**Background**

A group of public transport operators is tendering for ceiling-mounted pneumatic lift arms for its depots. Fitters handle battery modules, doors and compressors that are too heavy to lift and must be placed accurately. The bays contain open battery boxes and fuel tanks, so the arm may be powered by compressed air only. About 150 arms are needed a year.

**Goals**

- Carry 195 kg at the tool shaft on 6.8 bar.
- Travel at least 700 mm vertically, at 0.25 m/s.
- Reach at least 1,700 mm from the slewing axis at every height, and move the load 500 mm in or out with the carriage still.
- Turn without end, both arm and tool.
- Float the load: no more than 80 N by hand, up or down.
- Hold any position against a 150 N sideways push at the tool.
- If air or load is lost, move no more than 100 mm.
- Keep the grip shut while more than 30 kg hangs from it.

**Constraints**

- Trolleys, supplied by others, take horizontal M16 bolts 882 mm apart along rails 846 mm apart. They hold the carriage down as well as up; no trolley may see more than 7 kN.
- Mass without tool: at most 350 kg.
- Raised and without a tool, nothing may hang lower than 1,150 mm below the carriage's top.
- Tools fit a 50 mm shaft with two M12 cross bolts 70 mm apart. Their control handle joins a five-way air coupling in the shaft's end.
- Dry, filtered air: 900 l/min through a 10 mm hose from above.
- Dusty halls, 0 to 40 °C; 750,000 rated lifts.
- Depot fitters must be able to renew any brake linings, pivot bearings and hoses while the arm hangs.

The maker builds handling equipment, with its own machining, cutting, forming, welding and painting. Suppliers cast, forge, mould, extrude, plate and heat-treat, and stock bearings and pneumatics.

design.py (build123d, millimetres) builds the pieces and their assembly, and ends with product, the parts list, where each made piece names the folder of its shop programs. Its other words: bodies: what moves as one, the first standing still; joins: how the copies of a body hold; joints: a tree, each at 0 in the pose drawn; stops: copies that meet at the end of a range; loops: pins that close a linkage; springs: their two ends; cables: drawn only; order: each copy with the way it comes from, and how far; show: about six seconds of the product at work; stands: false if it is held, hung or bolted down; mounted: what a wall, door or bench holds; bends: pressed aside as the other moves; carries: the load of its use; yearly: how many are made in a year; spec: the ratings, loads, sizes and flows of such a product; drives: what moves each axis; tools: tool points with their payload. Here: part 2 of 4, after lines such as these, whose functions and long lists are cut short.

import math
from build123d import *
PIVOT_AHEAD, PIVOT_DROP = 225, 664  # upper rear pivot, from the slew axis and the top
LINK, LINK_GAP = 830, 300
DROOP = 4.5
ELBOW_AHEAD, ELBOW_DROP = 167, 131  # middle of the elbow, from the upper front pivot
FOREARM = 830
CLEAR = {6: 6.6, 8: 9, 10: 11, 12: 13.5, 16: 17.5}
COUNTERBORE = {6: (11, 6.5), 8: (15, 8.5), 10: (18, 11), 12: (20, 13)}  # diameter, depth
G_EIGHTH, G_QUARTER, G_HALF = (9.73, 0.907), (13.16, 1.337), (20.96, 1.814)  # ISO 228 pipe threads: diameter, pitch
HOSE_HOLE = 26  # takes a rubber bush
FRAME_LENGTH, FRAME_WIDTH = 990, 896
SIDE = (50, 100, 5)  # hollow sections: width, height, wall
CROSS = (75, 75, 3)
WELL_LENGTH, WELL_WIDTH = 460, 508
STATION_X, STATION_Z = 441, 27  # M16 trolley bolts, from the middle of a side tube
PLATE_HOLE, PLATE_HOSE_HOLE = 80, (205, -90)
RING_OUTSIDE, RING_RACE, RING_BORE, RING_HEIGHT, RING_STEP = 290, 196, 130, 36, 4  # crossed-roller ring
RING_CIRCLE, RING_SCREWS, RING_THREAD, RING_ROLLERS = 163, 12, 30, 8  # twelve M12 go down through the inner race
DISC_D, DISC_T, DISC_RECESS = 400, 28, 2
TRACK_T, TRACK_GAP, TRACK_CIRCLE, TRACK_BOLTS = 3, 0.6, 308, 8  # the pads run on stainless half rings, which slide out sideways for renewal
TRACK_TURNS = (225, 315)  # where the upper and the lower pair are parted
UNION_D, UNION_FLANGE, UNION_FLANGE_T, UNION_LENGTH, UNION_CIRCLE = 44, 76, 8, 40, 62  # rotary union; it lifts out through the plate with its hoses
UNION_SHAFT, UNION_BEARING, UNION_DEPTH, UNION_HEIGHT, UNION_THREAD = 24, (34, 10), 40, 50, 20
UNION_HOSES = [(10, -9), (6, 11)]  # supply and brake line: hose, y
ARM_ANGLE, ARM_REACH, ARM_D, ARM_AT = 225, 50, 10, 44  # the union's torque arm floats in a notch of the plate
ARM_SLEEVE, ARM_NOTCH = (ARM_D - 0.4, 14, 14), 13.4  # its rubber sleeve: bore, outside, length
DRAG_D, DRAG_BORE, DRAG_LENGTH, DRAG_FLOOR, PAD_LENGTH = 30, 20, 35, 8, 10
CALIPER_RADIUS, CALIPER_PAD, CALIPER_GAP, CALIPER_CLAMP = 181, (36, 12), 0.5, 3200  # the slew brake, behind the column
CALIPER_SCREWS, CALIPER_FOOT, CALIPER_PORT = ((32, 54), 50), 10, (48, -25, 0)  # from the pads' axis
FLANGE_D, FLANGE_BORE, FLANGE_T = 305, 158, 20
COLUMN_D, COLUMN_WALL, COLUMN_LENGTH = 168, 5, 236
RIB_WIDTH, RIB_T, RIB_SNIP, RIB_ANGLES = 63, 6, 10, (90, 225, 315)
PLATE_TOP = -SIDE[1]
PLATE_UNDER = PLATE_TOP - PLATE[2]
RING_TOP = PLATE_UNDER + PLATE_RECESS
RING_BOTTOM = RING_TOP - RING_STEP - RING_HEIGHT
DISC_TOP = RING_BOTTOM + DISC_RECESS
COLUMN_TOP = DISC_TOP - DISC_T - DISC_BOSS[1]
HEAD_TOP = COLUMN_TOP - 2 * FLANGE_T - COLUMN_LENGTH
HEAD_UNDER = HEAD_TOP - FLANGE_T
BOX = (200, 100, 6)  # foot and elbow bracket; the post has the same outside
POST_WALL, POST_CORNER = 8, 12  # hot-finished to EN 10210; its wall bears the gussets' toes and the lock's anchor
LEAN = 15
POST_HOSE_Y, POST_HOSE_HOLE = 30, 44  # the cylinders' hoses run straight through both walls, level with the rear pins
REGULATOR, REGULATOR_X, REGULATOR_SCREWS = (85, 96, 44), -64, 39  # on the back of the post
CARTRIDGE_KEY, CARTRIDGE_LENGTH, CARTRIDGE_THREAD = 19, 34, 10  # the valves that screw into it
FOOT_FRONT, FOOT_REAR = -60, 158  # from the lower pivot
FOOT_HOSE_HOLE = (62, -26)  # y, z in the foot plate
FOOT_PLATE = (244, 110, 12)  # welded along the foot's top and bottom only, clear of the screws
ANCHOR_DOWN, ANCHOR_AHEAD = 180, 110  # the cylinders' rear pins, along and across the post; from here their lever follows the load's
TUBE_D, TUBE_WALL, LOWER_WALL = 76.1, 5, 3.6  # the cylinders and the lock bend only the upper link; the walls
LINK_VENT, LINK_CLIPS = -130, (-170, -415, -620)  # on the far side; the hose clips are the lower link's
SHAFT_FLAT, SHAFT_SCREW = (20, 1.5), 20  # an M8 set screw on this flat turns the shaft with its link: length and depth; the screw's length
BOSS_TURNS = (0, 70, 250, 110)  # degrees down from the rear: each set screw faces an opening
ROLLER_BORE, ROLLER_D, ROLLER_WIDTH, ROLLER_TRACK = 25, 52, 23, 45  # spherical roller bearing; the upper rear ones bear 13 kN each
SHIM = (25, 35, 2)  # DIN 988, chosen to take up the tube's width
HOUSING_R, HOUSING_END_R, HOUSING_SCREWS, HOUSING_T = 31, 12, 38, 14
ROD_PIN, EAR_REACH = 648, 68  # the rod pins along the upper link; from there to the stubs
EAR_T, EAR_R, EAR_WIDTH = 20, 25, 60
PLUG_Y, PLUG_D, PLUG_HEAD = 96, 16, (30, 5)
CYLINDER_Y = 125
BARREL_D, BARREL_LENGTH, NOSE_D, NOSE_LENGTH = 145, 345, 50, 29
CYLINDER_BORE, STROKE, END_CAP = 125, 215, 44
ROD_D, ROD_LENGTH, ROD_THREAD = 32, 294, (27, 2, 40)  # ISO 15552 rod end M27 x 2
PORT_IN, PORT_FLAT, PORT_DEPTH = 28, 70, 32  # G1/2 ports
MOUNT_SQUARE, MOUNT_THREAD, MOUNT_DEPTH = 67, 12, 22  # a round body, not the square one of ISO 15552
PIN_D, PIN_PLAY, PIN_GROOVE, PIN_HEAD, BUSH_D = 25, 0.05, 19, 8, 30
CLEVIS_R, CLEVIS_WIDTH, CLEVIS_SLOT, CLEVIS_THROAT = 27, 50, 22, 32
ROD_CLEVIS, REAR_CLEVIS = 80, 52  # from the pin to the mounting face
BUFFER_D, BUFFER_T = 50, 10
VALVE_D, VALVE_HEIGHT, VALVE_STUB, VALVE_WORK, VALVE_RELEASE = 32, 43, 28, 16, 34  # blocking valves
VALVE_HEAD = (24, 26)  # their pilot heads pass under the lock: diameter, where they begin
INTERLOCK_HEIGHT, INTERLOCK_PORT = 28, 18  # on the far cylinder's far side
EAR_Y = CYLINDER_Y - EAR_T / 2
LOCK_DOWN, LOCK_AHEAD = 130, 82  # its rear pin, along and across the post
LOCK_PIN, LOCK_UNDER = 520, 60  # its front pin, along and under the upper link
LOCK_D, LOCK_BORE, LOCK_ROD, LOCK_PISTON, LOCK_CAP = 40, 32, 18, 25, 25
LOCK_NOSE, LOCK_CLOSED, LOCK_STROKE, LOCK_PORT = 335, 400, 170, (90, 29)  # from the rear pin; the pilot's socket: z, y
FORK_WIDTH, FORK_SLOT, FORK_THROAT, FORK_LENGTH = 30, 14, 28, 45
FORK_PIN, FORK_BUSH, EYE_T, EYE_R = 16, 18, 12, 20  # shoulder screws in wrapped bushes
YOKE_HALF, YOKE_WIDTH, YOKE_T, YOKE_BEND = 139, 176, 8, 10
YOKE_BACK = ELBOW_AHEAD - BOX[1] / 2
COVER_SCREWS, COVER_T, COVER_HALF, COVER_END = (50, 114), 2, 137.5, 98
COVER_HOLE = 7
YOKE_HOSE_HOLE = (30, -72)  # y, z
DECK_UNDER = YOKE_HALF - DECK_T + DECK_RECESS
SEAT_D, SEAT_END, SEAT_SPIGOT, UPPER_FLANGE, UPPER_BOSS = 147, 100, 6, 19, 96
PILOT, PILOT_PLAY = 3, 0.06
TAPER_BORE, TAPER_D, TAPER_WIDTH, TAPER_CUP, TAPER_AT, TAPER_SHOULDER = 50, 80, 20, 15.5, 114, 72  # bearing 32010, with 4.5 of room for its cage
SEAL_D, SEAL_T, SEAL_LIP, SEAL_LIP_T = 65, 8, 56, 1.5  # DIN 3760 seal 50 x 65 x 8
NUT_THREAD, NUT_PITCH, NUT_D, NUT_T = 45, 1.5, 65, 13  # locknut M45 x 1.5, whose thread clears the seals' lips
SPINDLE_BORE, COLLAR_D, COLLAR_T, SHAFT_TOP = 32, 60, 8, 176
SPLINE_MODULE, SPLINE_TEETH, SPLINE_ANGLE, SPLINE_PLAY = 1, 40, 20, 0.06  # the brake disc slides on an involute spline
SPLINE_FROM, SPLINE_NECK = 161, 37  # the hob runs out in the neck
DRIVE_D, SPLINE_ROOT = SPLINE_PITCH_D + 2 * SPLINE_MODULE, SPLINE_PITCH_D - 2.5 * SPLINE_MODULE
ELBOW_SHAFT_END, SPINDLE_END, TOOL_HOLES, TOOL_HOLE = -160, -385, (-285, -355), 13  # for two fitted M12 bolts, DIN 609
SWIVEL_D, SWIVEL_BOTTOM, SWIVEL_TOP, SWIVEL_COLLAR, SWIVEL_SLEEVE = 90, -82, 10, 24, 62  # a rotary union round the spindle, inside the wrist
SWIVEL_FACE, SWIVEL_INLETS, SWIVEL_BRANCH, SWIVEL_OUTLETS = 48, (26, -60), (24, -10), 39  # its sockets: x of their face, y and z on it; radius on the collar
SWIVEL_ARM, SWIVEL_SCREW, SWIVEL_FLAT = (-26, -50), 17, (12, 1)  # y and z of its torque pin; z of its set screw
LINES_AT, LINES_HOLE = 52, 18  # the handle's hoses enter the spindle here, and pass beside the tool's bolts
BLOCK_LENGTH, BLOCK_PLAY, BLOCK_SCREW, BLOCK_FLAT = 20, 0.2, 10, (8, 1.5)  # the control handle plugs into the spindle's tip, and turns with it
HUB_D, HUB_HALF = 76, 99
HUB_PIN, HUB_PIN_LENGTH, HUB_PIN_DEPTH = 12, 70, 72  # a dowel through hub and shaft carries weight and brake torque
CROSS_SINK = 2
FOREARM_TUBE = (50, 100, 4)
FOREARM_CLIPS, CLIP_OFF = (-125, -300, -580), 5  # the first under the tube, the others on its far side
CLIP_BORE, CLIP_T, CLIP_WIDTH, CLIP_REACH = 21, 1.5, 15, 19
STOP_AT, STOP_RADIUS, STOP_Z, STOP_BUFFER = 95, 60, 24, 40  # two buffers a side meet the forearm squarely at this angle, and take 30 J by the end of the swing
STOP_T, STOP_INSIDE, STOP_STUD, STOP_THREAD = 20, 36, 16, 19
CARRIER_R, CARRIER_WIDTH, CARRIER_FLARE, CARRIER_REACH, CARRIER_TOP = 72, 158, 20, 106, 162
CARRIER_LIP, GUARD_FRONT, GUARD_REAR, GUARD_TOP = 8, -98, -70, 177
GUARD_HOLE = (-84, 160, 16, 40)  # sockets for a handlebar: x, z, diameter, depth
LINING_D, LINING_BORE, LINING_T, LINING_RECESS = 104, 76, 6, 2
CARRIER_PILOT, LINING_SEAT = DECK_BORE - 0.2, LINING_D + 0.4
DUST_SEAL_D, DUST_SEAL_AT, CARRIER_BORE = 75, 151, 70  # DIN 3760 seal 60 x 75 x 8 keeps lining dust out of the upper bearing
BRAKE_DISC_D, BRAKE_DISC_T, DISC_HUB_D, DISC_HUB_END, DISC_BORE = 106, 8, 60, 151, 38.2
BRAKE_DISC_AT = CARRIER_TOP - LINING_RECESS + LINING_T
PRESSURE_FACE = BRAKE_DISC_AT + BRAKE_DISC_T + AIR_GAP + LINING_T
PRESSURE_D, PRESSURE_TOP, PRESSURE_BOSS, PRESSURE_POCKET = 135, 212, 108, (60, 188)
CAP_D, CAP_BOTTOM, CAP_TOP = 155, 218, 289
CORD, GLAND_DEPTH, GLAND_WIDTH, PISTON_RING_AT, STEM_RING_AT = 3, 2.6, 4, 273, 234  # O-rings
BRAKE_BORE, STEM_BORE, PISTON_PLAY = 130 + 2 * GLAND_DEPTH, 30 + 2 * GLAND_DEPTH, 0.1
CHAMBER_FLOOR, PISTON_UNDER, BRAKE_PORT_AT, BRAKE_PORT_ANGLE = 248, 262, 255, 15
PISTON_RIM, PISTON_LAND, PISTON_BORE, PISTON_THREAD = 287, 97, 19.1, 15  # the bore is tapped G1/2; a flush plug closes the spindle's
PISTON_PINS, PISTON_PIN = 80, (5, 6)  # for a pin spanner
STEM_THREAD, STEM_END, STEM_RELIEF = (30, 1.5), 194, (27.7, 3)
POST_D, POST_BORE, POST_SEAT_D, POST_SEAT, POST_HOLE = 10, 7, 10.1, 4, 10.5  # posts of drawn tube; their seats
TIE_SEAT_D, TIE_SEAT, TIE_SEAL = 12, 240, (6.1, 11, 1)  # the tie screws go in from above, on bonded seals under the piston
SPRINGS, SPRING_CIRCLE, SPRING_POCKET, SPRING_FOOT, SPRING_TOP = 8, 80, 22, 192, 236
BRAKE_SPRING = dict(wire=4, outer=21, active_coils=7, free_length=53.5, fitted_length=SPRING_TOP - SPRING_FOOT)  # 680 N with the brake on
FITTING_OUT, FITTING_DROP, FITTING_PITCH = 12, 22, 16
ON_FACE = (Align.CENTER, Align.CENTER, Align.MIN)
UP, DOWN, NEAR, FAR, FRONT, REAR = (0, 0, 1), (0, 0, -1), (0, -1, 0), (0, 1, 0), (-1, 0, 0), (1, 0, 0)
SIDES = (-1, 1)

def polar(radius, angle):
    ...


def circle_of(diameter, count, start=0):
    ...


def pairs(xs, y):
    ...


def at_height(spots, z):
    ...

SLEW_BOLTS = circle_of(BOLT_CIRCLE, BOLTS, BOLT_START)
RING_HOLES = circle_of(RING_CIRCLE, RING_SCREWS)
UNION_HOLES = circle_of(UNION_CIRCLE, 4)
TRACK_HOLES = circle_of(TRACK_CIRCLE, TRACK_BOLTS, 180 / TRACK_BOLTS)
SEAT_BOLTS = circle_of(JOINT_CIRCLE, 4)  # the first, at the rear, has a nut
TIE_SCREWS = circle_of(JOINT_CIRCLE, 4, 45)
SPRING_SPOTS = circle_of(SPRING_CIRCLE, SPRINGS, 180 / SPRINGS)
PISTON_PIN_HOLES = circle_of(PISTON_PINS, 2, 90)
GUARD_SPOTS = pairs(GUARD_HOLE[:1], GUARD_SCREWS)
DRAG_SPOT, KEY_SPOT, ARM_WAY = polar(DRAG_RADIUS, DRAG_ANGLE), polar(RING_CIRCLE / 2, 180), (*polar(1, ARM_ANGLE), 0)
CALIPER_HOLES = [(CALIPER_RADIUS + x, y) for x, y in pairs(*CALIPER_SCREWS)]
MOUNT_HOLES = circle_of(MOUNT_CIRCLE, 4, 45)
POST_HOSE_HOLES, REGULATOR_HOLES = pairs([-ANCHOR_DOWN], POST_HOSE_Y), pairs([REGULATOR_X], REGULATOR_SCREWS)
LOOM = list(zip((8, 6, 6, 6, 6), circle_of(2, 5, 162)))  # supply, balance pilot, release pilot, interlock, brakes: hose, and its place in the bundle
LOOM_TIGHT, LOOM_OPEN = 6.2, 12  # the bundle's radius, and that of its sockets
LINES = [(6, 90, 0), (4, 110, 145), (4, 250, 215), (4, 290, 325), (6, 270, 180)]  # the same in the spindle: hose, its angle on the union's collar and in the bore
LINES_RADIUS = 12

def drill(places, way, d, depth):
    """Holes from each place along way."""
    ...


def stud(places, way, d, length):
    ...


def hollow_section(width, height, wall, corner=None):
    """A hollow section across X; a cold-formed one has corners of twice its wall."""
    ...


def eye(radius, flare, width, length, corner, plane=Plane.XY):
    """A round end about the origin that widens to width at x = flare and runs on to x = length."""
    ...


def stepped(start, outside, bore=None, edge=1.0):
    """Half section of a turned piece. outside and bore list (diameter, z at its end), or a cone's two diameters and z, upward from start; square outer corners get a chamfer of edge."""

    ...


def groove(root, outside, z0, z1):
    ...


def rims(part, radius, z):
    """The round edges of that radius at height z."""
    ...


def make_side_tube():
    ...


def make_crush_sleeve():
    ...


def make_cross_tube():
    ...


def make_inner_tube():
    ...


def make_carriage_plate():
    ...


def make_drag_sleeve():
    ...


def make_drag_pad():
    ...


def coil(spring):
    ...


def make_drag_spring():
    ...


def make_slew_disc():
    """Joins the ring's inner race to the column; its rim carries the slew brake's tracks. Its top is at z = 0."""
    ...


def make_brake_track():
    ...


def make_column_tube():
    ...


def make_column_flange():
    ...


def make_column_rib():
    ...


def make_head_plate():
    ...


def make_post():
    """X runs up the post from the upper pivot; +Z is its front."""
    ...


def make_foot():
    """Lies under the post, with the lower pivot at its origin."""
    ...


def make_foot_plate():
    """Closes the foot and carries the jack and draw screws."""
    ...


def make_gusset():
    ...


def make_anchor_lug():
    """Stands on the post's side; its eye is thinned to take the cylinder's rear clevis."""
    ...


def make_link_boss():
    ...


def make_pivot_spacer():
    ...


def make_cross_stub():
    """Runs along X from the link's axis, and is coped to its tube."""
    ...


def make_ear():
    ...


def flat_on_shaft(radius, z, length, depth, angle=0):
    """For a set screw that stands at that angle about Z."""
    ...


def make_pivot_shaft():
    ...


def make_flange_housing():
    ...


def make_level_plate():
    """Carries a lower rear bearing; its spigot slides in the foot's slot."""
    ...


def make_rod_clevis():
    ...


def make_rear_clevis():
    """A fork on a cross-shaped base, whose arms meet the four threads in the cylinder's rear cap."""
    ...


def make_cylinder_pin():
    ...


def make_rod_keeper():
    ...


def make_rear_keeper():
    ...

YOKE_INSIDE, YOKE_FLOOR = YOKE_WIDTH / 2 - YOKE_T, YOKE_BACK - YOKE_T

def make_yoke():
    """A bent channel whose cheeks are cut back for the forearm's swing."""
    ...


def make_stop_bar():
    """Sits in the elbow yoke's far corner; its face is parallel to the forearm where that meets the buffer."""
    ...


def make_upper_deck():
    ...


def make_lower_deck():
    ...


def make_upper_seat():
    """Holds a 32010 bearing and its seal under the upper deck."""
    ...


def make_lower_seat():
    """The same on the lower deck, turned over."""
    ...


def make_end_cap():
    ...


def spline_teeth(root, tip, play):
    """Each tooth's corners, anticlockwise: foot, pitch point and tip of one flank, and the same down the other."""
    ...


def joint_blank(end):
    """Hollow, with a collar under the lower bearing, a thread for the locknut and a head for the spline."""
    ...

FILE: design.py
def joint_shaft(end):
    add(joint_blank(end))
    teeth = spline_teeth(SPLINE_ROOT, DRIVE_D + 0.2, SPLINE_PLAY)
    with BuildSketch(Plane.XY.offset(SPLINE_FROM)) as gap:
        with BuildLine():
            ThreePointArc(*teeth[0][3:])
            ThreePointArc(*teeth[1][:3])
            Line(teeth[0][5], teeth[1][0])
            Line(teeth[1][2], teeth[0][3])
        make_face()
    extrude([Rot(0, 0, 360 * k / SPLINE_TEETH) * gap.sketch.face() for k in range(SPLINE_TEETH)], amount=SHAFT_TOP - SPLINE_FROM, dir=UP, mode=Mode.SUBTRACT)


def cross_hole(z, d):
    """Countersunk on both sides, so that it passes the lower seals."""
    drill([(0, TAPER_BORE / 2, z)], NEAR, d, TAPER_BORE)
    with Locations(*[Plane((0, side * TAPER_BORE / 2, z), z_dir=(0, -side, 0)) for side in SIDES]):
        Cone(d / 2 + CROSS_SINK, d / 2, CROSS_SINK, align=ON_FACE, mode=Mode.SUBTRACT)


def make_elbow_shaft():
    with BuildPart() as shaft:
        joint_shaft(ELBOW_SHAFT_END)
        cross_hole(0, HUB_PIN)
    return shaft.part


def make_spindle():
    with BuildPart() as shaft:
        joint_shaft(SPINDLE_END)
        cross_hole(LINES_AT, LINES_HOLE)
        drill([(0, TAPER_BORE / 2, z) for z in TOOL_HOLES], NEAR, TOOL_HOLE, TAPER_BORE)
        drill([(0, TAPER_BORE / 2, SPINDLE_END + BLOCK_SCREW)], NEAR, 6, TAPER_BORE / 2)
        flat_on_shaft(TAPER_BORE / 2, SWIVEL_SCREW, *SWIVEL_FLAT, angle=90)
    return shaft.part


def make_hub():
    with BuildPart() as hub:
        revolve(stepped(-HUB_HALF, [(HUB_D, HUB_HALF)], [(TAPER_BORE, HUB_HALF)]), Axis.Z)
        drill([(0, HUB_D / 2, 0)], NEAR, HUB_PIN, HUB_PIN_DEPTH)
        drill([(0, HUB_D / 2, 0)], NEAR, HUB_PIN - 0.3, HUB_PIN_DEPTH + 1)
    return hub.part


UNDER_CLIP = (FOREARM_CLIPS[0], -CLIP_OFF, -FOREARM_TUBE[1] / 2)
SIDE_CLIPS = [(x, FOREARM_TUBE[0] / 2, CLIP_OFF) for x in FOREARM_CLIPS[1:]]


def make_forearm_tube():
    with BuildPart() as tube:
        extrude(hollow_section(*FOREARM_TUBE), amount=YOKE_BACK - FOREARM)
        drill([(0, 0, -FOREARM_TUBE[1])], UP, HUB_D, 2 * FOREARM_TUBE[1])
        drill([UNDER_CLIP], UP, 6, FOREARM_TUBE[2])
        drill(SIDE_CLIPS, NEAR, 6, FOREARM_TUBE[2])
    return tube.part


def make_wrist_cover():
    with BuildPart() as cover:
        with BuildSketch():
            for width, mode in ((YOKE_WIDTH + 2 * COVER_T, Mode.ADD), (YOKE_WIDTH, Mode.SUBTRACT)):
                with Locations((COVER_END / 2, 0)):
                    SlotCenterToCenter(COVER_END, width, mode=mode)
            split(bisect_by=Plane.YZ.offset(COVER_END), keep=Keep.BOTTOM)
        extrude(amount=COVER_HALF, both=True)
        drill([(COVER_SCREWS[0], -YOKE_WIDTH, end * COVER_SCREWS[1]) for end in SIDES], FAR, COVER_HOLE, 2 * YOKE_WIDTH)
    return cover.part


# ================================================================ brakes, at the same heights
def make_brake_carrier():
    """Lies on the upper deck and backs the lower lining; its raised front guards the disc."""
    with BuildPart() as carrier:
        extrude(eye(CARRIER_R, CARRIER_FLARE, CARRIER_WIDTH, CARRIER_REACH, 5, Plane((0, 0, YOKE_HALF), FRONT, UP)), amount=GUARD_TOP - YOKE_HALF, dir=UP)
        with Locations((GUARD_REAR, 0, CARRIER_TOP)):
            Box(CAP_D, 2 * CAP_D, CAP_D, align=(Align.MIN, Align.CENTER, Align.MIN), mode=Mode.SUBTRACT)
        with Locations((GUARD_FRONT, 0, YOKE_HALF + CARRIER_LIP)):
            Box(CAP_D, 2 * CAP_D, CAP_D, align=(Align.MAX, Align.CENTER, Align.MIN), mode=Mode.SUBTRACT)
        stud([(0, 0, YOKE_HALF)], DOWN, CARRIER_PILOT, PILOT)
        drill([(0, 0, CARRIER_TOP)], DOWN, CARRIER_BORE, CAP_D)
        drill([(0, 0, DUST_SEAL_AT)], UP, DUST_SEAL_D, CARRIER_TOP - DUST_SEAL_AT)
        chamfer(rims(carrier, CARRIER_PILOT / 2, YOKE_HALF - PILOT), 0.5)
        drill([(0, 0, CARRIER_TOP)], DOWN, LINING_SEAT, LINING_RECESS)
        chamfer(rims(carrier, DUST_SEAL_D / 2, CARRIER_TOP - LINING_RECESS), 0.4)
        drill(at_height(TIE_SCREWS, CARRIER_TOP), DOWN, POST_SEAT_D, POST_SEAT)
        drill(at_height(TIE_SCREWS, CARRIER_TOP), DOWN, CLEAR[6], CAP_D)
        for side in SIDES:
            drill([(GUARD_HOLE[0], side * CARRIER_WIDTH / 2, GUARD_HOLE[1])], (0, -side, 0), *GUARD_HOLE[2:])
        drill(at_height(GUARD_SPOTS, YOKE_HALF), UP, 8, GUARD_HOLE[1] - YOKE_HALF)
        drill(at_height(SEAT_BOLTS, YOKE_HALF), UP, *COUNTERBORE[10])  # over the seat screws' heads
    return carrier.part


DISC_SPLINE = [corner for tooth in spline_teeth(DISC_BORE, DRIVE_D + SPLINE_MODULE / 2, 0) for corner in tooth]


def brake_disc_blank():
    top = BRAKE_DISC_AT + BRAKE_DISC_T
    with BuildPart() as disc:
        revolve(stepped(DISC_HUB_END, [(DISC_HUB_D, BRAKE_DISC_AT), (BRAKE_DISC_D, top)], [(DISC_BORE, top)], 0.5), Axis.Z)
    return disc.part


def make_brake_disc():
    """Floats on its spline between the two linings."""
    with BuildPart() as disc:
        add(brake_disc_blank())
        with BuildSketch(Plane.XY.offset(DISC_HUB_END)):
            Polygon(*DISC_SPLINE, align=None)
        extrude(amount=BRAKE_DISC_AT + BRAKE_DISC_T - DISC_HUB_END, mode=Mode.SUBTRACT)
    return disc.part


GLANDS = [(BRAKE_BORE, PISTON_RING_AT), (STEM_BORE, STEM_RING_AT)]


def make_pressure_plate():
    """Slides on the four posts. The springs press it down; its boss stops on the cap when the piston lifts it."""
    outside = [(LINING_BORE - 0.4, PRESSURE_FACE), (PRESSURE_D, PRESSURE_TOP), (PRESSURE_BOSS, CAP_BOTTOM)]
    with BuildPart() as plate:
        revolve(stepped(PRESSURE_FACE - LINING_RECESS, outside, [PRESSURE_POCKET, (STEM_THREAD[0], CAP_BOTTOM)], 0.5), Axis.Z)
        drill(at_height(SPRING_SPOTS, CAP_BOTTOM), DOWN, SPRING_POCKET, CAP_BOTTOM - SPRING_FOOT)
        drill(at_height(TIE_SCREWS, PRESSURE_FACE), UP, POST_HOLE, PRESSURE_TOP - PRESSURE_FACE)
    return plate.part


def make_brake_piston():
    """Closes the cap's top. Air under it lifts the pressure plate by the hollow stem."""
    outside = [(STEM_THREAD[0], CAP_BOTTOM), (STEM_BORE - PISTON_PLAY, PISTON_UNDER), (BRAKE_BORE - PISTON_PLAY, PISTON_RIM), (PISTON_LAND, CAP_TOP)]
    with BuildPart() as piston:
        revolve(stepped(STEM_END, outside, [(PISTON_BORE, CAP_TOP)]), Axis.Z)
        groove(STEM_RELIEF[0], STEM_THREAD[0], CAP_BOTTOM - STEM_RELIEF[1], CAP_BOTTOM)
        for bore, z in GLANDS:
            groove(bore - 2 * GLAND_DEPTH, bore, z - GLAND_WIDTH / 2, z + GLAND_WIDTH / 2)
        drill([(0, 0, CAP_TOP)], DOWN, G_HALF[0], PISTON_THREAD)
        drill(at_height(PISTON_PIN_HOLES, CAP_TOP), DOWN, *PISTON_PIN)
    return piston.part


PORT_WAY = (*polar(-1, BRAKE_PORT_ANGLE), 0)
PORT_SPOT = (*polar(CAP_D / 2, BRAKE_PORT_ANGLE), BRAKE_PORT_AT)
CAP_WALL = (CAP_D - BRAKE_BORE) / 2


def make_brake_cap():
    with BuildPart() as cap:
        revolve(stepped(CAP_BOTTOM, [(CAP_D, CAP_TOP)], [(STEM_BORE, CHAMBER_FLOOR), (BRAKE_BORE, CAP_TOP)], 1.5), Axis.Z)
        drill(at_height(SPRING_SPOTS, CAP_BOTTOM), UP, SPRING_POCKET, SPRING_TOP - CAP_BOTTOM)
        drill(at_height(TIE_SCREWS, CAP_BOTTOM), UP, POST_SEAT_D, POST_SEAT)
        drill(at_height(TIE_SCREWS, CHAMBER_FLOOR), DOWN, TIE_SEAT_D, CHAMBER_FLOOR - TIE_SEAT)
        drill(at_height(TIE_SCREWS, CAP_BOTTOM), UP, CLEAR[6], TIE_SEAT - CAP_BOTTOM)
        drill([PORT_SPOT], PORT_WAY, G_EIGHTH[0], CAP_WALL + 1)  # G1/8 air port
    return cap.part


def make_brake_post():
    top = CAP_BOTTOM + POST_SEAT
    with BuildPart() as post:
        revolve(stepped(CARRIER_TOP - POST_SEAT, [(POST_D, top)], edge=0.3), Axis.Z)
        drill([(0, 0, top)], DOWN, POST_BORE, top)
    return post.part


def make_brake_spring():
    return coil(BRAKE_SPRING)


# ================================================================ bought parts
SOCKET_HEAD = {6: (10, 5), 8: (13, 6), 10: (16, 8), 12: (18, 10)}  # ISO 4762: head diameter, key
HEX_HEAD = {6: (10, 4, 5.2), 10: (16, 6.4, 8.4), 12: (18, 7.5, 10.8), 16: (24, 10, 14.8)}  # ISO 4017 and 4032: across flats, head, nut
WASHER = {10: (10.5, 20, 2), 12: (13, 24, 2.5), 16: (17, 30, 3)}  # ISO 7089


def hexagon(across, z=0):
    with BuildSketch(Plane.XY.offset(z)) as section:
        RegularPolygon(across / 2, 6, major_radius=False)
    return section.sketch


def cap_screw(d, length):
    head, key = SOCKET_HEAD[d]
    with BuildPart() as screw:
        revolve(stepped(-length, [(d, 0), (head, d)], edge=0.5), Axis.Z)
        extrude(hexagon(key, d), amount=-0.55 * d, mode=Mode.SUBTRACT)
    return screw.part


def button_screw(length):
    """ISO 7380 M6."""
    with BuildPart() as screw:
        with BuildSketch(Plane.XZ):
            with BuildLine():
                Polyline((2.1, 3.3), (0, 3.3), (0, -length), (2.4, -length), (3, 0.6 - length), (3, 0), (5.25, 0), (5.25, 0.5))
                RadiusArc((5.25, 0.5), (2.1, 3.3), -5.6)
            make_face()
        revolve(axis=Axis.Z)
        extrude(hexagon(4, 3.3), amount=-2, mode=Mode.SUBTRACT)
    return screw.part


def set_screw(d, length):
    with BuildPart() as screw:
        revolve(stepped(-length, [(d, 0)], edge=0.6), Axis.Z)
        extrude(hexagon(d / 2), amount=-0.65 * d, mode=Mode.SUBTRACT)
    return screw.part


def pull_dowel():
    """m6, with an M6 thread to draw it out by."""
    with BuildPart() as dowel:
        revolve(stepped(-HUB_PIN_LENGTH, [(HUB_PIN + 0.015, 0)], [(0, -12), (6, 0)]), Axis.Z)
    return dowel.part


def hex_body(across, height):
    extrude(hexagon(across), amount=height)
    revolve(stepped(0, [(across * 1.16, height)], edge=across * 0.07), Axis.Z, mode=Mode.INTERSECT)


def hex_bolt(d, length):
    with BuildPart() as bolt:
        hex_body(*HEX_HEAD[d][:2])
        stud([(0, 0, 0)], DOWN, d, length)
        chamfer(rims(bolt, d / 2, -length), 0.6)
    return bolt.part


def hex_nut(d):
    with BuildPart() as nut:
        hex_body(HEX_HEAD[d][0], HEX_HEAD[d][2])
        drill([(0, 0, 0)], UP, d, HEX_HEAD[d][2])
    return nut.part


def sleeve(bore, outside, height, edge=0.0):
    """Washers, shims, bushes, linings and buffers."""
    with BuildPart() as part:
        revolve(stepped(0, [(outside, height)], [(bore, height)], edge), Axis.Z)
    return part.part


def roller_ring(inner):
    """The inner ring carries the rollers, which run in the outer ring's sphere."""
    with BuildPart() as race:
        revolve(stepped(0, [(ROLLER_D, ROLLER_WIDTH)], [(ROLLER_BORE, ROLLER_WIDTH)], 0.6), Axis.Z)
        with Locations((0, 0, ROLLER_WIDTH / 2)):
            Sphere(ROLLER_TRACK / 2 - 0.05 * inner, mode=Mode.INTERSECT if inner else Mode.SUBTRACT)
    return race.part


def o_ring(bore):
    with BuildPart() as seal:
        Torus((bore + CORD) / 2, CORD / 2)
    return seal.part


def lip_seal(shaft, seat):
    """Its lip is drawn 0.2 into the shaft, and its rubber rim 0.15 into the seat."""
    r, big = shaft / 2, seat / 2 + 0.15
    with BuildPart() as seal:
        with BuildSketch(Plane.XZ):
            Polygon((r + 0.6, 0), (big - 0.6, 0), (big, 0.6), (big, SEAL_T), (big - 2, SEAL_T), (big - 2, 2), (r + 2.5, 2), (r + 2.5, SEAL_T - 1), (r + 0.8, SEAL_T - 1), (r - 0.2, SEAL_T - 3), align=None)
        revolve(axis=Axis.Z)
    return seal.part


def taper_cup():
    with BuildPart() as cup:
        with BuildSketch(Plane.XZ):
            Polygon((33.6, 0), (TAPER_D / 2 - 1, 0), (TAPER_D / 2, 1), (TAPER_D / 2, TAPER_CUP), (37.6, TAPER_CUP), align=None)
        revolve(axis=Axis.Z)
    return cup.part


def taper_cone():
    """With its rollers and cage."""
    r = TAPER_BORE / 2
    with BuildPart() as cone:
        with BuildSketch(Plane.XZ):
            Polygon((r + 1, 0), (33.55, 0), (37.55, TAPER_CUP), (33, TAPER_CUP + 1.5), (33, TAPER_WIDTH), (r + 1, TAPER_WIDTH), (r, TAPER_WIDTH - 1), (r, 1), align=None)
        revolve(axis=Axis.Z)
    return cone.part


def locknut():
    with BuildPart() as nut:
        revolve(stepped(0, [(NUT_D - 9, 2), (NUT_D, NUT_T)], [(NUT_THREAD, NUT_T)], 0.5), Axis.Z)
        with PolarLocations(NUT_D / 2, 4):
            Box(5, 6, NUT_T, align=ON_FACE, mode=Mode.SUBTRACT)
    return nut.part


def shoulder_screw():
    """ISO 7379, with its M12 end."""
    with BuildPart() as screw:
        revolve(stepped(-FORK_WIDTH - 18, [(12, -FORK_WIDTH), (FORK_PIN - 0.04, 0), (24, 11)], edge=0.5), Axis.Z)
        extrude(hexagon(8, 11), amount=-6, mode=Mode.SUBTRACT)
    return screw.part


def slew_ring(outside, bore, spots, d):
    """The inner race carries the crossed rollers, which run in the outer race's vee."""
    inner = outside == RING_RACE
    with BuildPart() as race:
        revolve(stepped(0, [(outside, RING_HEIGHT)], [(bore, RING_HEIGHT)], 0.6), Axis.Z)
        with BuildSketch(Plane.XZ):
            with Locations((RING_RACE / 2, (RING_HEIGHT + (RING_STEP if inner else -RING_STEP)) / 2)):
                RegularPolygon(RING_ROLLERS + (0 if inner else 0.05), 4)
        revolve(axis=Axis.Z, mode=Mode.ADD if inner else Mode.SUBTRACT)
        drill(at_height(spots, 0), UP, d, RING_HEIGHT)
        if inner:
            drill(at_height(spots, RING_HEIGHT), DOWN, *COUNTERBORE[12])
    return race.part

def union_rotor():
    """Its flange lies on the disc; two push-in ports point down the column."""
    with BuildPart() as rotor:
        revolve(stepped(-UNION_LENGTH, [(UNION_D - 0.1, 0), (UNION_FLANGE, UNION_FLANGE_T)]), Axis.Z)
        drill([(0, 0, UNION_FLANGE_T)], DOWN, UNION_SHAFT + 0.1, UNION_DEPTH)
        drill([(0, 0, UNION_FLANGE_T - UNION_DEPTH)], UP, UNION_BEARING[0] + 0.1, UNION_BEARING[1] + 0.1)
        drill(at_height(UNION_HOLES, 0), UP, CLEAR[6], UNION_FLANGE_T)
        for d, y in UNION_HOSES:
            push_in((0, y, -UNION_LENGTH), DOWN, d)
    return rotor.part


def union_stator():
    """Rides on the rotor's bearings; the supply and the caliper's hose plug in from above."""
    neck = UNION_FLANGE_T + 0.5
    with BuildPart() as stator:
        foot = UNION_FLANGE_T - UNION_DEPTH + 0.05
        revolve(stepped(foot, [(UNION_BEARING[0], foot + UNION_BEARING[1]), (UNION_SHAFT, neck), (UNION_D, UNION_HEIGHT)]), Axis.Z)
        stud([(0, 0, ARM_AT)], ARM_WAY, ARM_D, ARM_REACH)
        for d, y in UNION_HOSES:
            drill([(0, -y, UNION_HEIGHT)], DOWN, d, 16)
    return stator.part


CALIPER_TOP, PAD_BACK = PLATE_UNDER - DISC_TOP + DISC_T / 2, DISC_T / 2 + CALIPER_GAP + CALIPER_PAD[1]


def caliper():
    """Straddles the disc, whose middle plane is z = 0; the spring cylinder hangs below and works both pads by levers."""
    jaw, low, half = DISC_T / 2 + 2, -36, -CALIPER_PORT[1]
    with BuildPart() as body:
        with BuildSketch(Plane.XZ) as outline:
            Polygon((-20, low), (64, low), (64, CALIPER_TOP), (-20, CALIPER_TOP), (-20, jaw), (24, jaw), (24, -jaw), (-20, -jaw), align=None)
            fillet([v for v in outline.vertices() if v.Y < CALIPER_TOP], 3)
        extrude(amount=half, both=True)
        with BuildSketch(Plane.XY.offset(CALIPER_TOP)):
            with Locations((43, 0)):
                RectangleRounded(42, 2 * CALIPER_SCREWS[1] + 20, 6)
        extrude(amount=-CALIPER_FOOT)
        stud([(40, 0, low)], DOWN, 80, 50)
        drill([(0, 0, -PAD_BACK)], UP, CALIPER_PAD[0] + 0.1, 2 * PAD_BACK)
        drill(at_height(pairs(*CALIPER_SCREWS), CALIPER_TOP), DOWN, CLEAR[8], CALIPER_FOOT)
        push_in(CALIPER_PORT, NEAR, 6)
    return body.part


def caliper_pad():
    with BuildPart() as pad:
        revolve(stepped(PAD_BACK - CALIPER_PAD[1], [(CALIPER_PAD[0], PAD_BACK)], edge=0.5), Axis.Z)
    return pad.part


def push_in(place, way, d, length=10):
    """A socket for a hose of diameter d."""
    stud([place], way, d + 7, length)
    drill([Vector(place) + Vector(way) * length], -Vector(way), d, 8)


REGULATOR_INLETS = [(10, 20), (6, 39)]  # supply and brake line from the union: hose, y
REGULATOR_OUTLETS = [(10, VALVE_WORK), (6, VALVE_RELEASE)]  # to each blocking valve: hose, height of its socket there
INLET_Z, OUTLET_Z, REGULATOR_LOOM = 22, 35, (22, 16)  # the last is the middle of the five sockets for the arm
LOCK_OUTLET, INTERLOCK_INLET = (REGULATOR[0] / 2, POST_HOSE_Y, 20), (0, REGULATOR[1] / 2, INLET_Z)
CARTRIDGES = [((-REGULATOR[0] / 2, REGULATOR_INLETS[0][1], INLET_Z), FRONT), ((-REGULATOR_LOOM[0], REGULATOR_LOOM[1], REGULATOR[2]), UP),
              *[((end * 28, REGULATOR[1] / 2, INLET_Z), FAR) for end in SIDES]]  # check valve, pilot limiter, trip valve, relief valve: seat, way out


def regulator():
    """X runs down the post; all its sockets lie in the open."""
    with BuildPart() as block:
        with BuildSketch():
            RectangleRounded(REGULATOR[0], REGULATOR[1], 3)
        extrude(amount=REGULATOR[2])
        drill(at_height(pairs([0], REGULATOR_SCREWS), 0), UP, CLEAR[6], REGULATOR[2])
        for seat, way in CARTRIDGES:
            drill([seat], -Vector(way), G_QUARTER[0], CARTRIDGE_THREAD + 3)
        push_in((-REGULATOR[0] / 2, REGULATOR_INLETS[1][1], INLET_Z), FRONT, REGULATOR_INLETS[1][0])
        for d, height in REGULATOR_OUTLETS:
            for side in SIDES:
                push_in((REGULATOR[0] / 2 - 3, side * (CYLINDER_Y - PORT_FLAT - height), OUTLET_Z), REAR, d, 13)
        push_in(LOCK_OUTLET, REAR, 6)
        push_in(INTERLOCK_INLET, FAR, 6)
        for d, (across, up) in LOOM:
            push_in((REGULATOR_LOOM[0] + up * LOOM_OPEN, REGULATOR_LOOM[1] + across * LOOM_OPEN, REGULATOR[2]), UP, d)
    return block.part


def cartridge(hose=0):
    """A valve that screws into the regulator's manifold; the check valve ends in a socket, the others in a sealed cap."""
    with BuildPart() as valve:
        hex_body(CARTRIDGE_KEY, 8)
        revolve(stepped(-CARTRIDGE_THREAD, [(G_QUARTER[0], 0), (CARTRIDGE_KEY - 2, CARTRIDGE_LENGTH)], edge=0.5), Axis.Z)
        if hose:
            drill([(0, 0, CARTRIDGE_LENGTH)], DOWN, hose, 8)
    return valve.part


def handle_block():
    """Lies in the spindle's tip. The hoses plug into its top, and the handle's coupling into its face."""
    with BuildPart() as block:
        revolve(stepped(0, [(SPINDLE_BORE - BLOCK_PLAY, BLOCK_LENGTH)], edge=0.5), Axis.Z)
        flat_on_shaft(SPINDLE_BORE / 2, BLOCK_SCREW, *BLOCK_FLAT, angle=90)
        drill(at_height(circle_of(18, len(LINES)), 0), UP, 6, 10)
        for d, _, angle in LINES:
            drill([(*polar(LINES_RADIUS, angle), BLOCK_LENGTH)], DOWN, d, 8)
    return block.part


CLIP_HEIGHT = CLIP_BORE / 2 + CLIP_T


def hose_clip():
    """Its screw stands at the origin; the hoses run along X."""
    with BuildPart() as clip:
        with BuildSketch(Plane.YZ):
            with Locations((CLIP_REACH, 0)):
                Rectangle(CLIP_REACH + 7, CLIP_T, align=(Align.MAX, Align.MIN))
            with Locations((CLIP_REACH, CLIP_HEIGHT)):
                Circle(CLIP_HEIGHT)
                Circle(CLIP_BORE / 2, mode=Mode.SUBTRACT)
        extrude(amount=CLIP_WIDTH / 2, both=True)
        drill([(0, 0, 0)], UP, CLEAR[6], CLIP_T)
    return clip.part


def swivel_body():
    """Rides on the stem. Its sockets face the yoke's back, where its torque pin floats in a rubber sleeve."""
    y, z = SWIVEL_INLETS
    with BuildPart() as body:
        revolve(stepped(SWIVEL_BOTTOM, [(SWIVEL_D, SWIVEL_TOP)]), Axis.Z)
        with Locations((0, y, SWIVEL_BOTTOM + 1)):
            Box(SWIVEL_FACE, 2 * LOOM_OPEN + 14, SWIVEL_TOP - SWIVEL_BOTTOM - 2, align=(Align.MIN, Align.CENTER, Align.MIN))
        stud([(0, *SWIVEL_ARM)], REAR, ARM_D, YOKE_BACK)
        drill([(0, 0, SWIVEL_BOTTOM)], UP, SWIVEL_SLEEVE + 0.1, SWIVEL_TOP - SWIVEL_BOTTOM)
        drill([(0, 0, SWIVEL_BOTTOM + 4)], UP, SWIVEL_SLEEVE + 16.1, 10.1)
        for d, (across, up) in LOOM:
            push_in((SWIVEL_FACE, y + across * LOOM_OPEN, z - up * LOOM_OPEN), REAR, d)
        push_in((SWIVEL_FACE, *SWIVEL_BRANCH), REAR, 6)
    return body.part


def swivel_stem():
    """A sleeve that turns with the spindle; the sockets stand on its collar."""
    bearing = SWIVEL_BOTTOM + 4.05
    outside = [(SWIVEL_SLEEVE, bearing), (SWIVEL_SLEEVE + 16, bearing + 10), (SWIVEL_SLEEVE, SWIVEL_TOP + 0.5), (SWIVEL_D + 2, SWIVEL_COLLAR)]
    with BuildPart() as stem:
        revolve(stepped(SWIVEL_BOTTOM, outside, [(TAPER_BORE + 0.05, SWIVEL_COLLAR)], 0.5), Axis.Z)
        drill([(0, 0, SWIVEL_SCREW)], FAR, 6, SWIVEL_D)
        for d, angle, _ in LINES:
            push_in((*polar(SWIVEL_OUTLETS, angle), SWIVEL_COLLAR), UP, d)
    return stem.part


def cap_plug():
    with BuildPart() as plug:
        revolve(stepped(-12, [(G_HALF[0], 0)], edge=0.3), Axis.Z)
        extrude(hexagon(4), amount=-4, mode=Mode.SUBTRACT)
    return plug.part


PORTS = [(-1, PORT_IN), (-1, BARREL_LENGTH - PORT_IN), (1, PORT_IN)]  # spare, breathing, fed: side, z


def cylinder_barrel():
    """Stands on its rear face."""
    with BuildPart() as barrel:
        revolve(stepped(0, [(BARREL_D, BARREL_LENGTH), (NOSE_D, BARREL_LENGTH + NOSE_LENGTH)], edge=2), Axis.Z)
        drill([(0, 0, END_CAP)], UP, CYLINDER_BORE, BARREL_LENGTH - 2 * END_CAP)
        drill([(0, 0, BARREL_LENGTH - END_CAP)], UP, ROD_D + 0.1, END_CAP + NOSE_LENGTH)
        for z, way in ((0, UP), (BARREL_LENGTH, DOWN)):
            drill(at_height(MOUNT_HOLES, z), way, MOUNT_THREAD, MOUNT_DEPTH)
        for side, z in PORTS:
            inward = (0, -side, 0)
            drill([(0, side * BARREL_D / 2, z)], inward, 27, BARREL_D / 2 - PORT_FLAT)
            drill([(0, side * PORT_FLAT, z)], inward, G_HALF[0], PORT_DEPTH)
            drill([(0, side * PORT_FLAT, z)], inward, 12, PORT_FLAT - 24)
            drill([(0, side * 31, z)], UP if z < END_CAP else DOWN, 12, END_CAP)
    return barrel.part


PISTON_LENGTH = BARREL_LENGTH - 2 * END_CAP - STROKE


def cylinder_rod():
    """With its piston; the shoulder under the thread is at z = 0."""
    with BuildPart() as rod:
        revolve(stepped(-ROD_LENGTH - PISTON_LENGTH, [(CYLINDER_BORE - 0.1, -ROD_LENGTH), (ROD_D, 0), (ROD_THREAD[0], ROD_THREAD[2])], edge=0.5), Axis.Z)
    return rod.part


def port_plug(bore):
    """A G1/2 socket plug; with a bore it is the silencer."""
    with BuildPart() as plug:
        revolve(stepped(-12, [(G_HALF[0], 0), (26, 2)], edge=0.5), Axis.Z)
        extrude(hexagon(10, 2), amount=-6, mode=Mode.SUBTRACT)
        if bore:
            drill([(0, 0, 2)], DOWN, bore, 14)
    return plug.part


def interlock_valve():
    """A banjo body; its socket points to +X."""
    with BuildPart() as valve:
        revolve(stepped(-12, [(G_HALF[0], 0), (26, INTERLOCK_HEIGHT)]), Axis.Z)
        push_in((0, 0, INTERLOCK_PORT), REAR, 6, VALVE_STUB)
    return valve.part


def blocking_valve():
    """A banjo body; its two sockets point to +X."""
    with BuildPart() as valve:
        revolve(stepped(-12, [(G_HALF[0], 0), (26, 3), (VALVE_D, VALVE_HEAD[1]), (VALVE_HEAD[0], VALVE_HEIGHT)]), Axis.Z)
        push_in((0, 0, VALVE_WORK), REAR, 10, VALVE_STUB)
        push_in((0, 0, VALVE_RELEASE), REAR, 6, VALVE_STUB)
        drill([(0, 0, -12)], UP, 10, 16 + VALVE_WORK)
        drill([(0, 0, VALVE_WORK)], REAR, 7.5, VALVE_STUB)
    return valve.part


def fork(way):
    """About a pin along Y at the origin; its shank runs that way along Z."""
    with BuildSketch(Plane.XZ) as outline:
        Circle(FORK_WIDTH / 2)
        with Locations((0, way * FORK_LENGTH / 2)):
            Rectangle(FORK_WIDTH, FORK_LENGTH)
    extrude(outline.sketch, amount=FORK_WIDTH / 2, both=True)
    Box(FORK_WIDTH, FORK_SLOT, 2 * FORK_THROAT, mode=Mode.SUBTRACT)
    drill([(0, -FORK_WIDTH / 2, 0)], FAR, FORK_PIN, FORK_WIDTH)


LOCK_FLOOR = LOCK_NOSE - LOCK_CAP - LOCK_STROKE - LOCK_PISTON


def lock_barrel():
    """Its rear end holds the valves and the oil's reservoir; the pilot's socket points to the rear."""
    with BuildPart() as barrel:
        fork(1)
        revolve(stepped(FORK_LENGTH, [(LOCK_D, LOCK_NOSE)]), Axis.Z)
        drill([(0, 0, LOCK_FLOOR)], UP, LOCK_BORE, LOCK_STROKE + LOCK_PISTON)
        drill([(0, 0, LOCK_NOSE)], DOWN, LOCK_ROD + 0.1, LOCK_CAP)
        stud([(0, 0, LOCK_PORT[0])], FAR, 14, LOCK_PORT[1] + 7)
        push_in((0, LOCK_PORT[1], LOCK_PORT[0]), DOWN, 6, 18)
    return barrel.part


def lock_rod():
    """With its piston; the front pin is at the origin."""
    end = LOCK_FLOOR - LOCK_CLOSED
    with BuildPart() as rod:
        fork(-1)
        revolve(stepped(end, [(LOCK_BORE - 0.1, end + LOCK_PISTON), (LOCK_ROD, -FORK_LENGTH)], edge=0), Axis.Z)
    return rod.part


def brake_fitting(outlets):
    """A swivel elbow R1/8 with sockets for 6 hose toward +X."""
    with BuildPart() as fitting:
        extrude(hexagon(14, 0.5), amount=4)
        stud([(0, 0, 0.5)], DOWN, G_EIGHTH[0], 8)
        with BuildSketch(Plane.XY.offset(4.5)):
            RectangleRounded(14, 14 + max(outlets) - min(outlets), 3)
        extrude(amount=FITTING_OUT + 2.5)
        for y in outlets:
            push_in((0, y, FITTING_OUT), REAR, 6, FITTING_DROP)
            drill([(0, y, FITTING_OUT)], REAR, 4, FITTING_DROP)
        drill([(0, min(outlets) - 2, FITTING_OUT)], FAR, 4.4, max(outlets) - min(outlets) + 4)
        drill([(0, 0, -7.5)], UP, 4, FITTING_OUT + 9)
    return fitting.part


def stop_buffer():
    with BuildPart() as buffer:
        revolve(stepped(-STOP_STUD, [(8, 0), (STOP_BUFFER, STOP_BUFFER)], edge=0.5), Axis.Z)
    return buffer.part


def vent_plug():
    with BuildPart() as plug:
        revolve(stepped(-8, [(PLUG_D + 0.6, 0), PLUG_HEAD], edge=1.5), Axis.Z)
    return plug.part


def hose_bush(hole, wall=6):
    with BuildPart() as bush:
        revolve(stepped(-wall, [(hole + 0.6, 0), (hole + 6, 1.5)], [(hole - 4, 1.5)], 0.5), Axis.Z)
    return bush.part


def on(origin, z, x=None):
    return Plane(origin=origin, x_dir=x, z_dir=z).location


def point(frame, x=0, y=0, z=0):
    return [round(v, 3) for v in (frame * Pos(x, y, z)).position]


def heading(frame, way):
    return [round(v, 5) for v in ((frame * Pos(*way)).position - frame.position).normalized()]


def pattern(frame, spots, z, way=UP):
    return [frame * on((x, y, z), way) for x, y in spots]


TOP = PIVOT_DROP + LINK * math.sin(math.radians(DROOP)) + ELBOW_DROP - SPINDLE_END  # the spindle's tip is at z = 0
CEILING = Pos(0, 0, TOP)
UPPER_PIVOT = CEILING * Pos(-PIVOT_AHEAD, 0, -PIVOT_DROP)
FOOT = UPPER_PIVOT * Pos(0, 0, -LINK_GAP)
POST = UPPER_PIVOT * Rot(0, -90 - LEAN, 0)
UPPER, LOWER = UPPER_PIVOT * Rot(0, -DROOP, 0), FOOT * Rot(0, -DROOP, 0)
FRONT_PIVOT = Pos(*point(UPPER, -LINK))
BRACKET = FRONT_PIVOT * Rot(0, -90, 0)
ELBOW = FRONT_PIVOT * Pos(-ELBOW_AHEAD, 0, -ELBOW_DROP)
WRIST = ELBOW * Pos(-FOREARM, 0, 0)
YOKES = (ELBOW, WRIST)
OVER = Rot(180, 0, 0)

ANCHOR, ROD_EYE = Vector(point(POST, -ANCHOR_DOWN, 0, ANCHOR_AHEAD)), Vector(point(UPPER, -ROD_PIN))
SPAN = (ROD_EYE - ANCHOR).length
THRUST = (ROD_EYE - ANCHOR).normalized()
CYLINDERS = [on(ANCHOR + Vector(0, side * CYLINDER_Y, 0), THRUST, THRUST.cross(Vector(0, side, 0))) for side in SIDES]
BARRELS = [c * Pos(0, 0, REAR_CLEVIS) for c in CYLINDERS]
ROD_ENDS = [c * Pos(0, 0, SPAN) for c in CYLINDERS]
PISTON_AT = SPAN - ROD_CLEVIS - ROD_LENGTH - PISTON_LENGTH - REAR_CLEVIS - END_CAP
OUTBOARD = (0, -CLEVIS_WIDTH / 2, 0)
REAR_PINS, ROD_PINS = [c * on(OUTBOARD, NEAR, UP) for c in CYLINDERS], [r * on(OUTBOARD, NEAR, DOWN) for r in ROD_ENDS]
PORT_SEATS = [[b * on((0, side * PORT_FLAT, z), (0, side, 0), DOWN) for b in BARRELS] for side, z in PORTS]
LUGS = [POST * on((-ANCHOR_DOWN, side * BOX[0] / 2, ANCHOR_AHEAD), (0, side, 0), DOWN) for side in SIDES]
LOCK_ANCHOR, LOCK_LUG = POST * Pos(-LOCK_DOWN, 0, LOCK_AHEAD), UPPER * Pos(-LOCK_PIN, 0, -LOCK_UNDER)
LOCK_LINE = LOCK_LUG.position - LOCK_ANCHOR.position
LOCK = on(LOCK_ANCHOR.position, LOCK_LINE, Vector(FAR).cross(LOCK_LINE))
LOCK_EYES = [LOCK, LOCK * Pos(0, 0, LOCK_LINE.length)]
EARS = [UPPER * on((-ROD_PIN, side * EAR_Y, 0), (0, side, 0), FRONT) for side in SIDES]
STUBS = [UPPER * on((-ROD_PIN - EAR_REACH, 0, 0), UP, (0, side, 0)) for side in SIDES]

# pivots in the order upper rear, lower rear, upper front, lower front
BOSSES = [link * on((x, 0, 0), FAR, REAR) * Rot(0, 0, turn) for link, x, turn in zip(2 * (UPPER, LOWER), (0, 0, -LINK, -LINK), BOSS_TURNS)]
WALLS = [frame * on((0, side * BOX[0] / 2, 0), (0, side, 0), REAR) for frame in (POST, FOOT, BRACKET, BRACKET * Pos(-LINK_GAP, 0, 0)) for side in SIDES]
HOUSINGS, LEVELS = WALLS[:2] + WALLS[4:], WALLS[2:4]
SCREW_SEAT = HOUSING_T - COUNTERBORE[8][1]
SIDE_TUBES = [CEILING * Rot(0, 0, turn) * Pos(0, (SIDE[0] - FRAME_WIDTH) / 2, -SIDE[1] / 2) for turn in (0, 180)]
REGULATOR_PLACE = POST * on((REGULATOR_X, 0, -BOX[1] / 2), DOWN, FRONT)
UNION_PLACE, CALIPER_PLACE = CEILING * Pos(0, 0, RING_BOTTOM), CEILING * Pos(CALIPER_RADIUS, 0, DISC_TOP - DISC_T / 2)
CARTRIDGE_SEATS = [REGULATOR_PLACE * on(seat, way) for seat, way in CARTRIDGES]
TRACKS = [CEILING * Pos(0, 0, DISC_TOP - depth) * Rot(0, 0, turn + half) for depth, turn in zip((TRACK_T, DISC_T), TRACK_TURNS) for half in (0, 180)]
FITTINGS = [yoke * on(PORT_SPOT, -Vector(PORT_WAY), DOWN) for yoke in YOKES]
STOPS = [ELBOW * turn * Pos(0, 0, side * STOP_Z) for turn in (OVER, Pos()) for side in SIDES]
FOOT_END = FOOT_REAR + FOOT_PLATE[2]
HOSE_BUSHES = [CEILING * Pos(*PLATE_HOSE_HOLE, PLATE_TOP), FOOT * on((FOOT_END, *FOOT_HOSE_HOLE), REAR), FOOT * on((FOOT_REAR, *FOOT_HOSE_HOLE), FRONT),
               ELBOW * on((YOKE_BACK + BOX[2], *YOKE_HOSE_HOLE), REAR), *[yoke * on((YOKE_FLOOR, *YOKE_HOSE_HOLE), FRONT) for yoke in YOKES]]
POST_BUSHES = pattern(POST, POST_HOSE_HOLES, BOX[1] / 2) + pattern(POST, POST_HOSE_HOLES, -BOX[1] / 2, DOWN)
CLIPS = [LOWER * on((x, TUBE_D / 2, 0), FAR, REAR) for x in LINK_CLIPS] + [ELBOW * on(UNDER_CLIP, DOWN, FRONT)] + [ELBOW * on(spot, FAR, REAR) for spot in SIDE_CLIPS]
SEAT_FACES = (DECK_UNDER - UPPER_FLANGE, SEAT_END)  # under the nut, on the upper and the lower seat
BEARING_SEATS = [yoke * turn for yoke in YOKES for turn in (Pos(), OVER)]

if __name__ == "__main__":
    side_tube, crush_sleeve, cross_tube, inner_tube = make_side_tube(), make_crush_sleeve(), make_cross_tube(), make_inner_tube()
    column_flange, column_rib, gusset, anchor_lug = make_column_flange(), make_column_rib(), make_gusset(), make_anchor_lug()
    link_boss, cross_stub, ear, shaft = make_link_boss(), make_cross_stub(), make_ear(), make_pivot_shaft()
    flange_housing, level_plate = make_flange_housing(), make_level_plate()
    rod_clevis, rear_clevis, cylinder_pin, rod_keeper, rear_keeper = make_rod_clevis(), make_rear_clevis(), make_cylinder_pin(), make_rod_keeper(), make_rear_keeper()
    yoke, upper_deck, lower_deck, upper_seat, lower_seat, end_cap = make_yoke(), make_upper_deck(), make_lower_deck(), make_upper_seat(), make_lower_seat(), make_end_cap()
    stop_bar, spacer, pressure_plate = make_stop_bar(), make_pivot_spacer(), make_pressure_plate()
    carrier, brake_disc, piston, brake_cap, brake_post, brake_spring = make_brake_carrier(), make_brake_disc(), make_brake_piston(), make_brake_cap(), make_brake_post(), make_brake_spring()
    washer_16, washer_10, nut_16, nut_10 = sleeve(*WASHER[16]), sleeve(*WASHER[10]), hex_nut(16), hex_nut(10)
    bolt_6x12, bolt_16x45, bolt_16x65, grub_8 = hex_bolt(6, 12), hex_bolt(16, 45), hex_bolt(16, 65), set_screw(8, SHAFT_SCREW)
    lock_bush, lock_screw, washer_12, nut_12 = sleeve(FORK_PIN, FORK_BUSH + 0.06, EYE_T, 0.3), shoulder_screw(), sleeve(*WASHER[12]), hex_nut(12)
    track, arm_sleeve, capped_valve = make_brake_track(), sleeve(*ARM_SLEEVE, 0.5), cartridge()
    screw_6x20, screw_6x40, screw_6x50, screw_6x120 = (cap_screw(6, length) for length in (20, 40, 50, 120))
    screw_8x12, screw_8x16, screw_8x20, screw_8x25 = (cap_screw(8, length) for length in (12, 16, 20, 25))
    screw_10x30, screw_10x45, screw_10x55, screw_12x30, screw_12x50 = cap_screw(10, 30), cap_screw(10, 45), cap_screw(10, 55), cap_screw(12, 30), cap_screw(12, 50)
    button_6x10, button_6x12, grub_10x30 = button_screw(10), button_screw(12), set_screw(10, 30)
    pad, clip, tie_seal, dust_seal = caliper_pad(), hose_clip(), sleeve(*TIE_SEAL), lip_seal(DISC_HUB_D, DUST_SEAL_D)
    roller_inner, roller_outer = roller_ring(True), roller_ring(False)
    bush, buffer, lining = sleeve(PIN_D, BUSH_D + 0.06, EAR_T, 0.4), sleeve(ROD_D - 1, BUFFER_D, BUFFER_T, 1), sleeve(LINING_BORE, LINING_D, LINING_T, 0.5)
    barrel, rod, silencer, valve, tube_plug = cylinder_barrel(), cylinder_rod(), port_plug(6), blocking_valve(), vent_plug()
    cup, cone, seal, shaft_nut, stop = taper_cup(), taper_cone(), lip_seal(TAPER_BORE, SEAL_D), locknut(), stop_buffer()
    piston_ring, stem_ring = o_ring(BRAKE_BORE - 2 * GLAND_DEPTH), o_ring(STEM_BORE - 2 * GLAND_DEPTH)
    grommet, post_grommet, shim = hose_bush(HOSE_HOLE), hose_bush(POST_HOSE_HOLE, POST_WALL), sleeve(*SHIM)
    washer_t, cross_z = WASHER[16][2], PLATE_TOP + CROSS[1] / 2
    assembly = Compound(children=[
        *[place * side_tube for place in SIDE_TUBES],  # Side tube
        *[place * on((end * STATION_X, 0, STATION_Z), FAR) * crush_sleeve for place in SIDE_TUBES for end in SIDES],  # Crush sleeve
        *[CEILING * Pos(end * (WELL_LENGTH + CROSS[0]) / 2, 0, cross_z) * Rot(0, 0, 90) * cross_tube for end in SIDES],  # Cross tube
        *[CEILING * Pos(0, side * (WELL_WIDTH + CROSS[0]) / 2, cross_z) * inner_tube for side in SIDES],  # Inner tube
        CEILING * Pos(0, 0, PLATE_UNDER) * make_carriage_plate(),  # Carriage plate-1
        CEILING * Pos(*DRAG_SPOT, PLATE_UNDER) * make_drag_sleeve(),  # Drag sleeve-1
        CEILING * Pos(*DRAG_SPOT, PLATE_TOP) * screw_8x25,  # Drag screw-1
        CEILING * Pos(*DRAG_SPOT, DISC_TOP + PAD_LENGTH) * make_drag_spring(),  # Drag spring-1
        CEILING * Pos(*DRAG_SPOT, DISC_TOP) * make_drag_pad(),  # Drag pad-1
        CEILING * Pos(0, 0, RING_TOP - RING_HEIGHT) * slew_ring(RING_OUTSIDE, RING_RACE + 0.1, SLEW_BOLTS, 16),  # Slew outer ring-1
        CEILING * Pos(0, 0, RING_BOTTOM) * slew_ring(RING_RACE, RING_BORE, RING_HOLES, CLEAR[12]),  # Slew inner ring-1
        *[place * washer_16 for place in pattern(CEILING, SLEW_BOLTS, PLATE_TOP)],  # Ring washer
        *[place * bolt_16x45 for place in pattern(CEILING, SLEW_BOLTS, PLATE_TOP + washer_t)],  # Ring bolt
        CEILING * Pos(0, 0, DISC_TOP) * make_slew_disc(),  # Slew disc-1
        *[place * track for place in TRACKS],  # Brake track
        *[place * bolt_6x12 for place in pattern(CEILING, TRACK_HOLES, DISC_TOP) + pattern(CEILING, TRACK_HOLES, DISC_TOP - DISC_T, DOWN)],  # Track bolt
        *[place * screw_12x50 for place in pattern(CEILING, RING_HOLES, RING_BOTTOM + RING_HEIGHT - COUNTERBORE[12][1])],  # Disc screw
        CALIPER_PLACE * caliper(),  # Caliper-1
        *[CALIPER_PLACE * turn * pad for turn in (Pos(), OVER)],  # Caliper pad
        *[place * screw_8x20 for place in pattern(CEILING, CALIPER_HOLES, PLATE_UNDER - CALIPER_FOOT, DOWN)],  # Caliper screw
        UNION_PLACE * union_rotor(),  # Union rotor-1
        UNION_PLACE * union_stator(),  # Union stator-1
        UNION_PLACE * on((0, 0, ARM_AT), ARM_WAY) * Pos(0, 0, ARM_REACH - ARM_SLEEVE[2]) * arm_sleeve,  # Arm sleeve-1
        *[place * screw_6x20 for place in pattern(UNION_PLACE, UNION_HOLES, UNION_FLANGE_T)],  # Union screw

        CEILING * Pos(0, 0, HEAD_TOP + FLANGE_T) * make_column_tube(),  # Column tube-1
        *[CEILING * Pos(0, 0, z) * column_flange for z in (HEAD_TOP, COLUMN_TOP - FLANGE_T)],  # Column flange
        *[CEILING * Rot(0, 0, angle) * on((COLUMN_D / 2, RIB_T / 2, HEAD_TOP + FLANGE_T), NEAR, REAR) * column_rib for angle in RIB_ANGLES],  # Column rib
        *[place * washer_16 for place in pattern(CEILING, SLEW_BOLTS, COLUMN_TOP - FLANGE_T, DOWN)],  # Column washer
        *[place * bolt_16x45 for place in pattern(CEILING, SLEW_BOLTS, COLUMN_TOP - FLANGE_T - washer_t, DOWN)],  # Column bolt
        *[place * washer_16 for place in pattern(CEILING, SLEW_BOLTS, HEAD_TOP + FLANGE_T) + pattern(CEILING, SLEW_BOLTS, HEAD_UNDER, DOWN)],  # Head washer
        *[place * bolt_16x65 for place in pattern(CEILING, SLEW_BOLTS, HEAD_TOP + FLANGE_T + washer_t)],  # Head bolt
        *[place * nut_16 for place in pattern(CEILING, SLEW_BOLTS, HEAD_UNDER - washer_t, DOWN)],  # Head nut
        CEILING * Pos(0, 0, HEAD_UNDER) * make_head_plate(),  # Head plate-1
        POST * make_post(),  # Post-1
        FOOT * make_foot(),  # Foot-1
        FOOT * on((FOOT_REAR, 0, 0), REAR, FAR) * make_foot_plate(),  # Foot plate-1
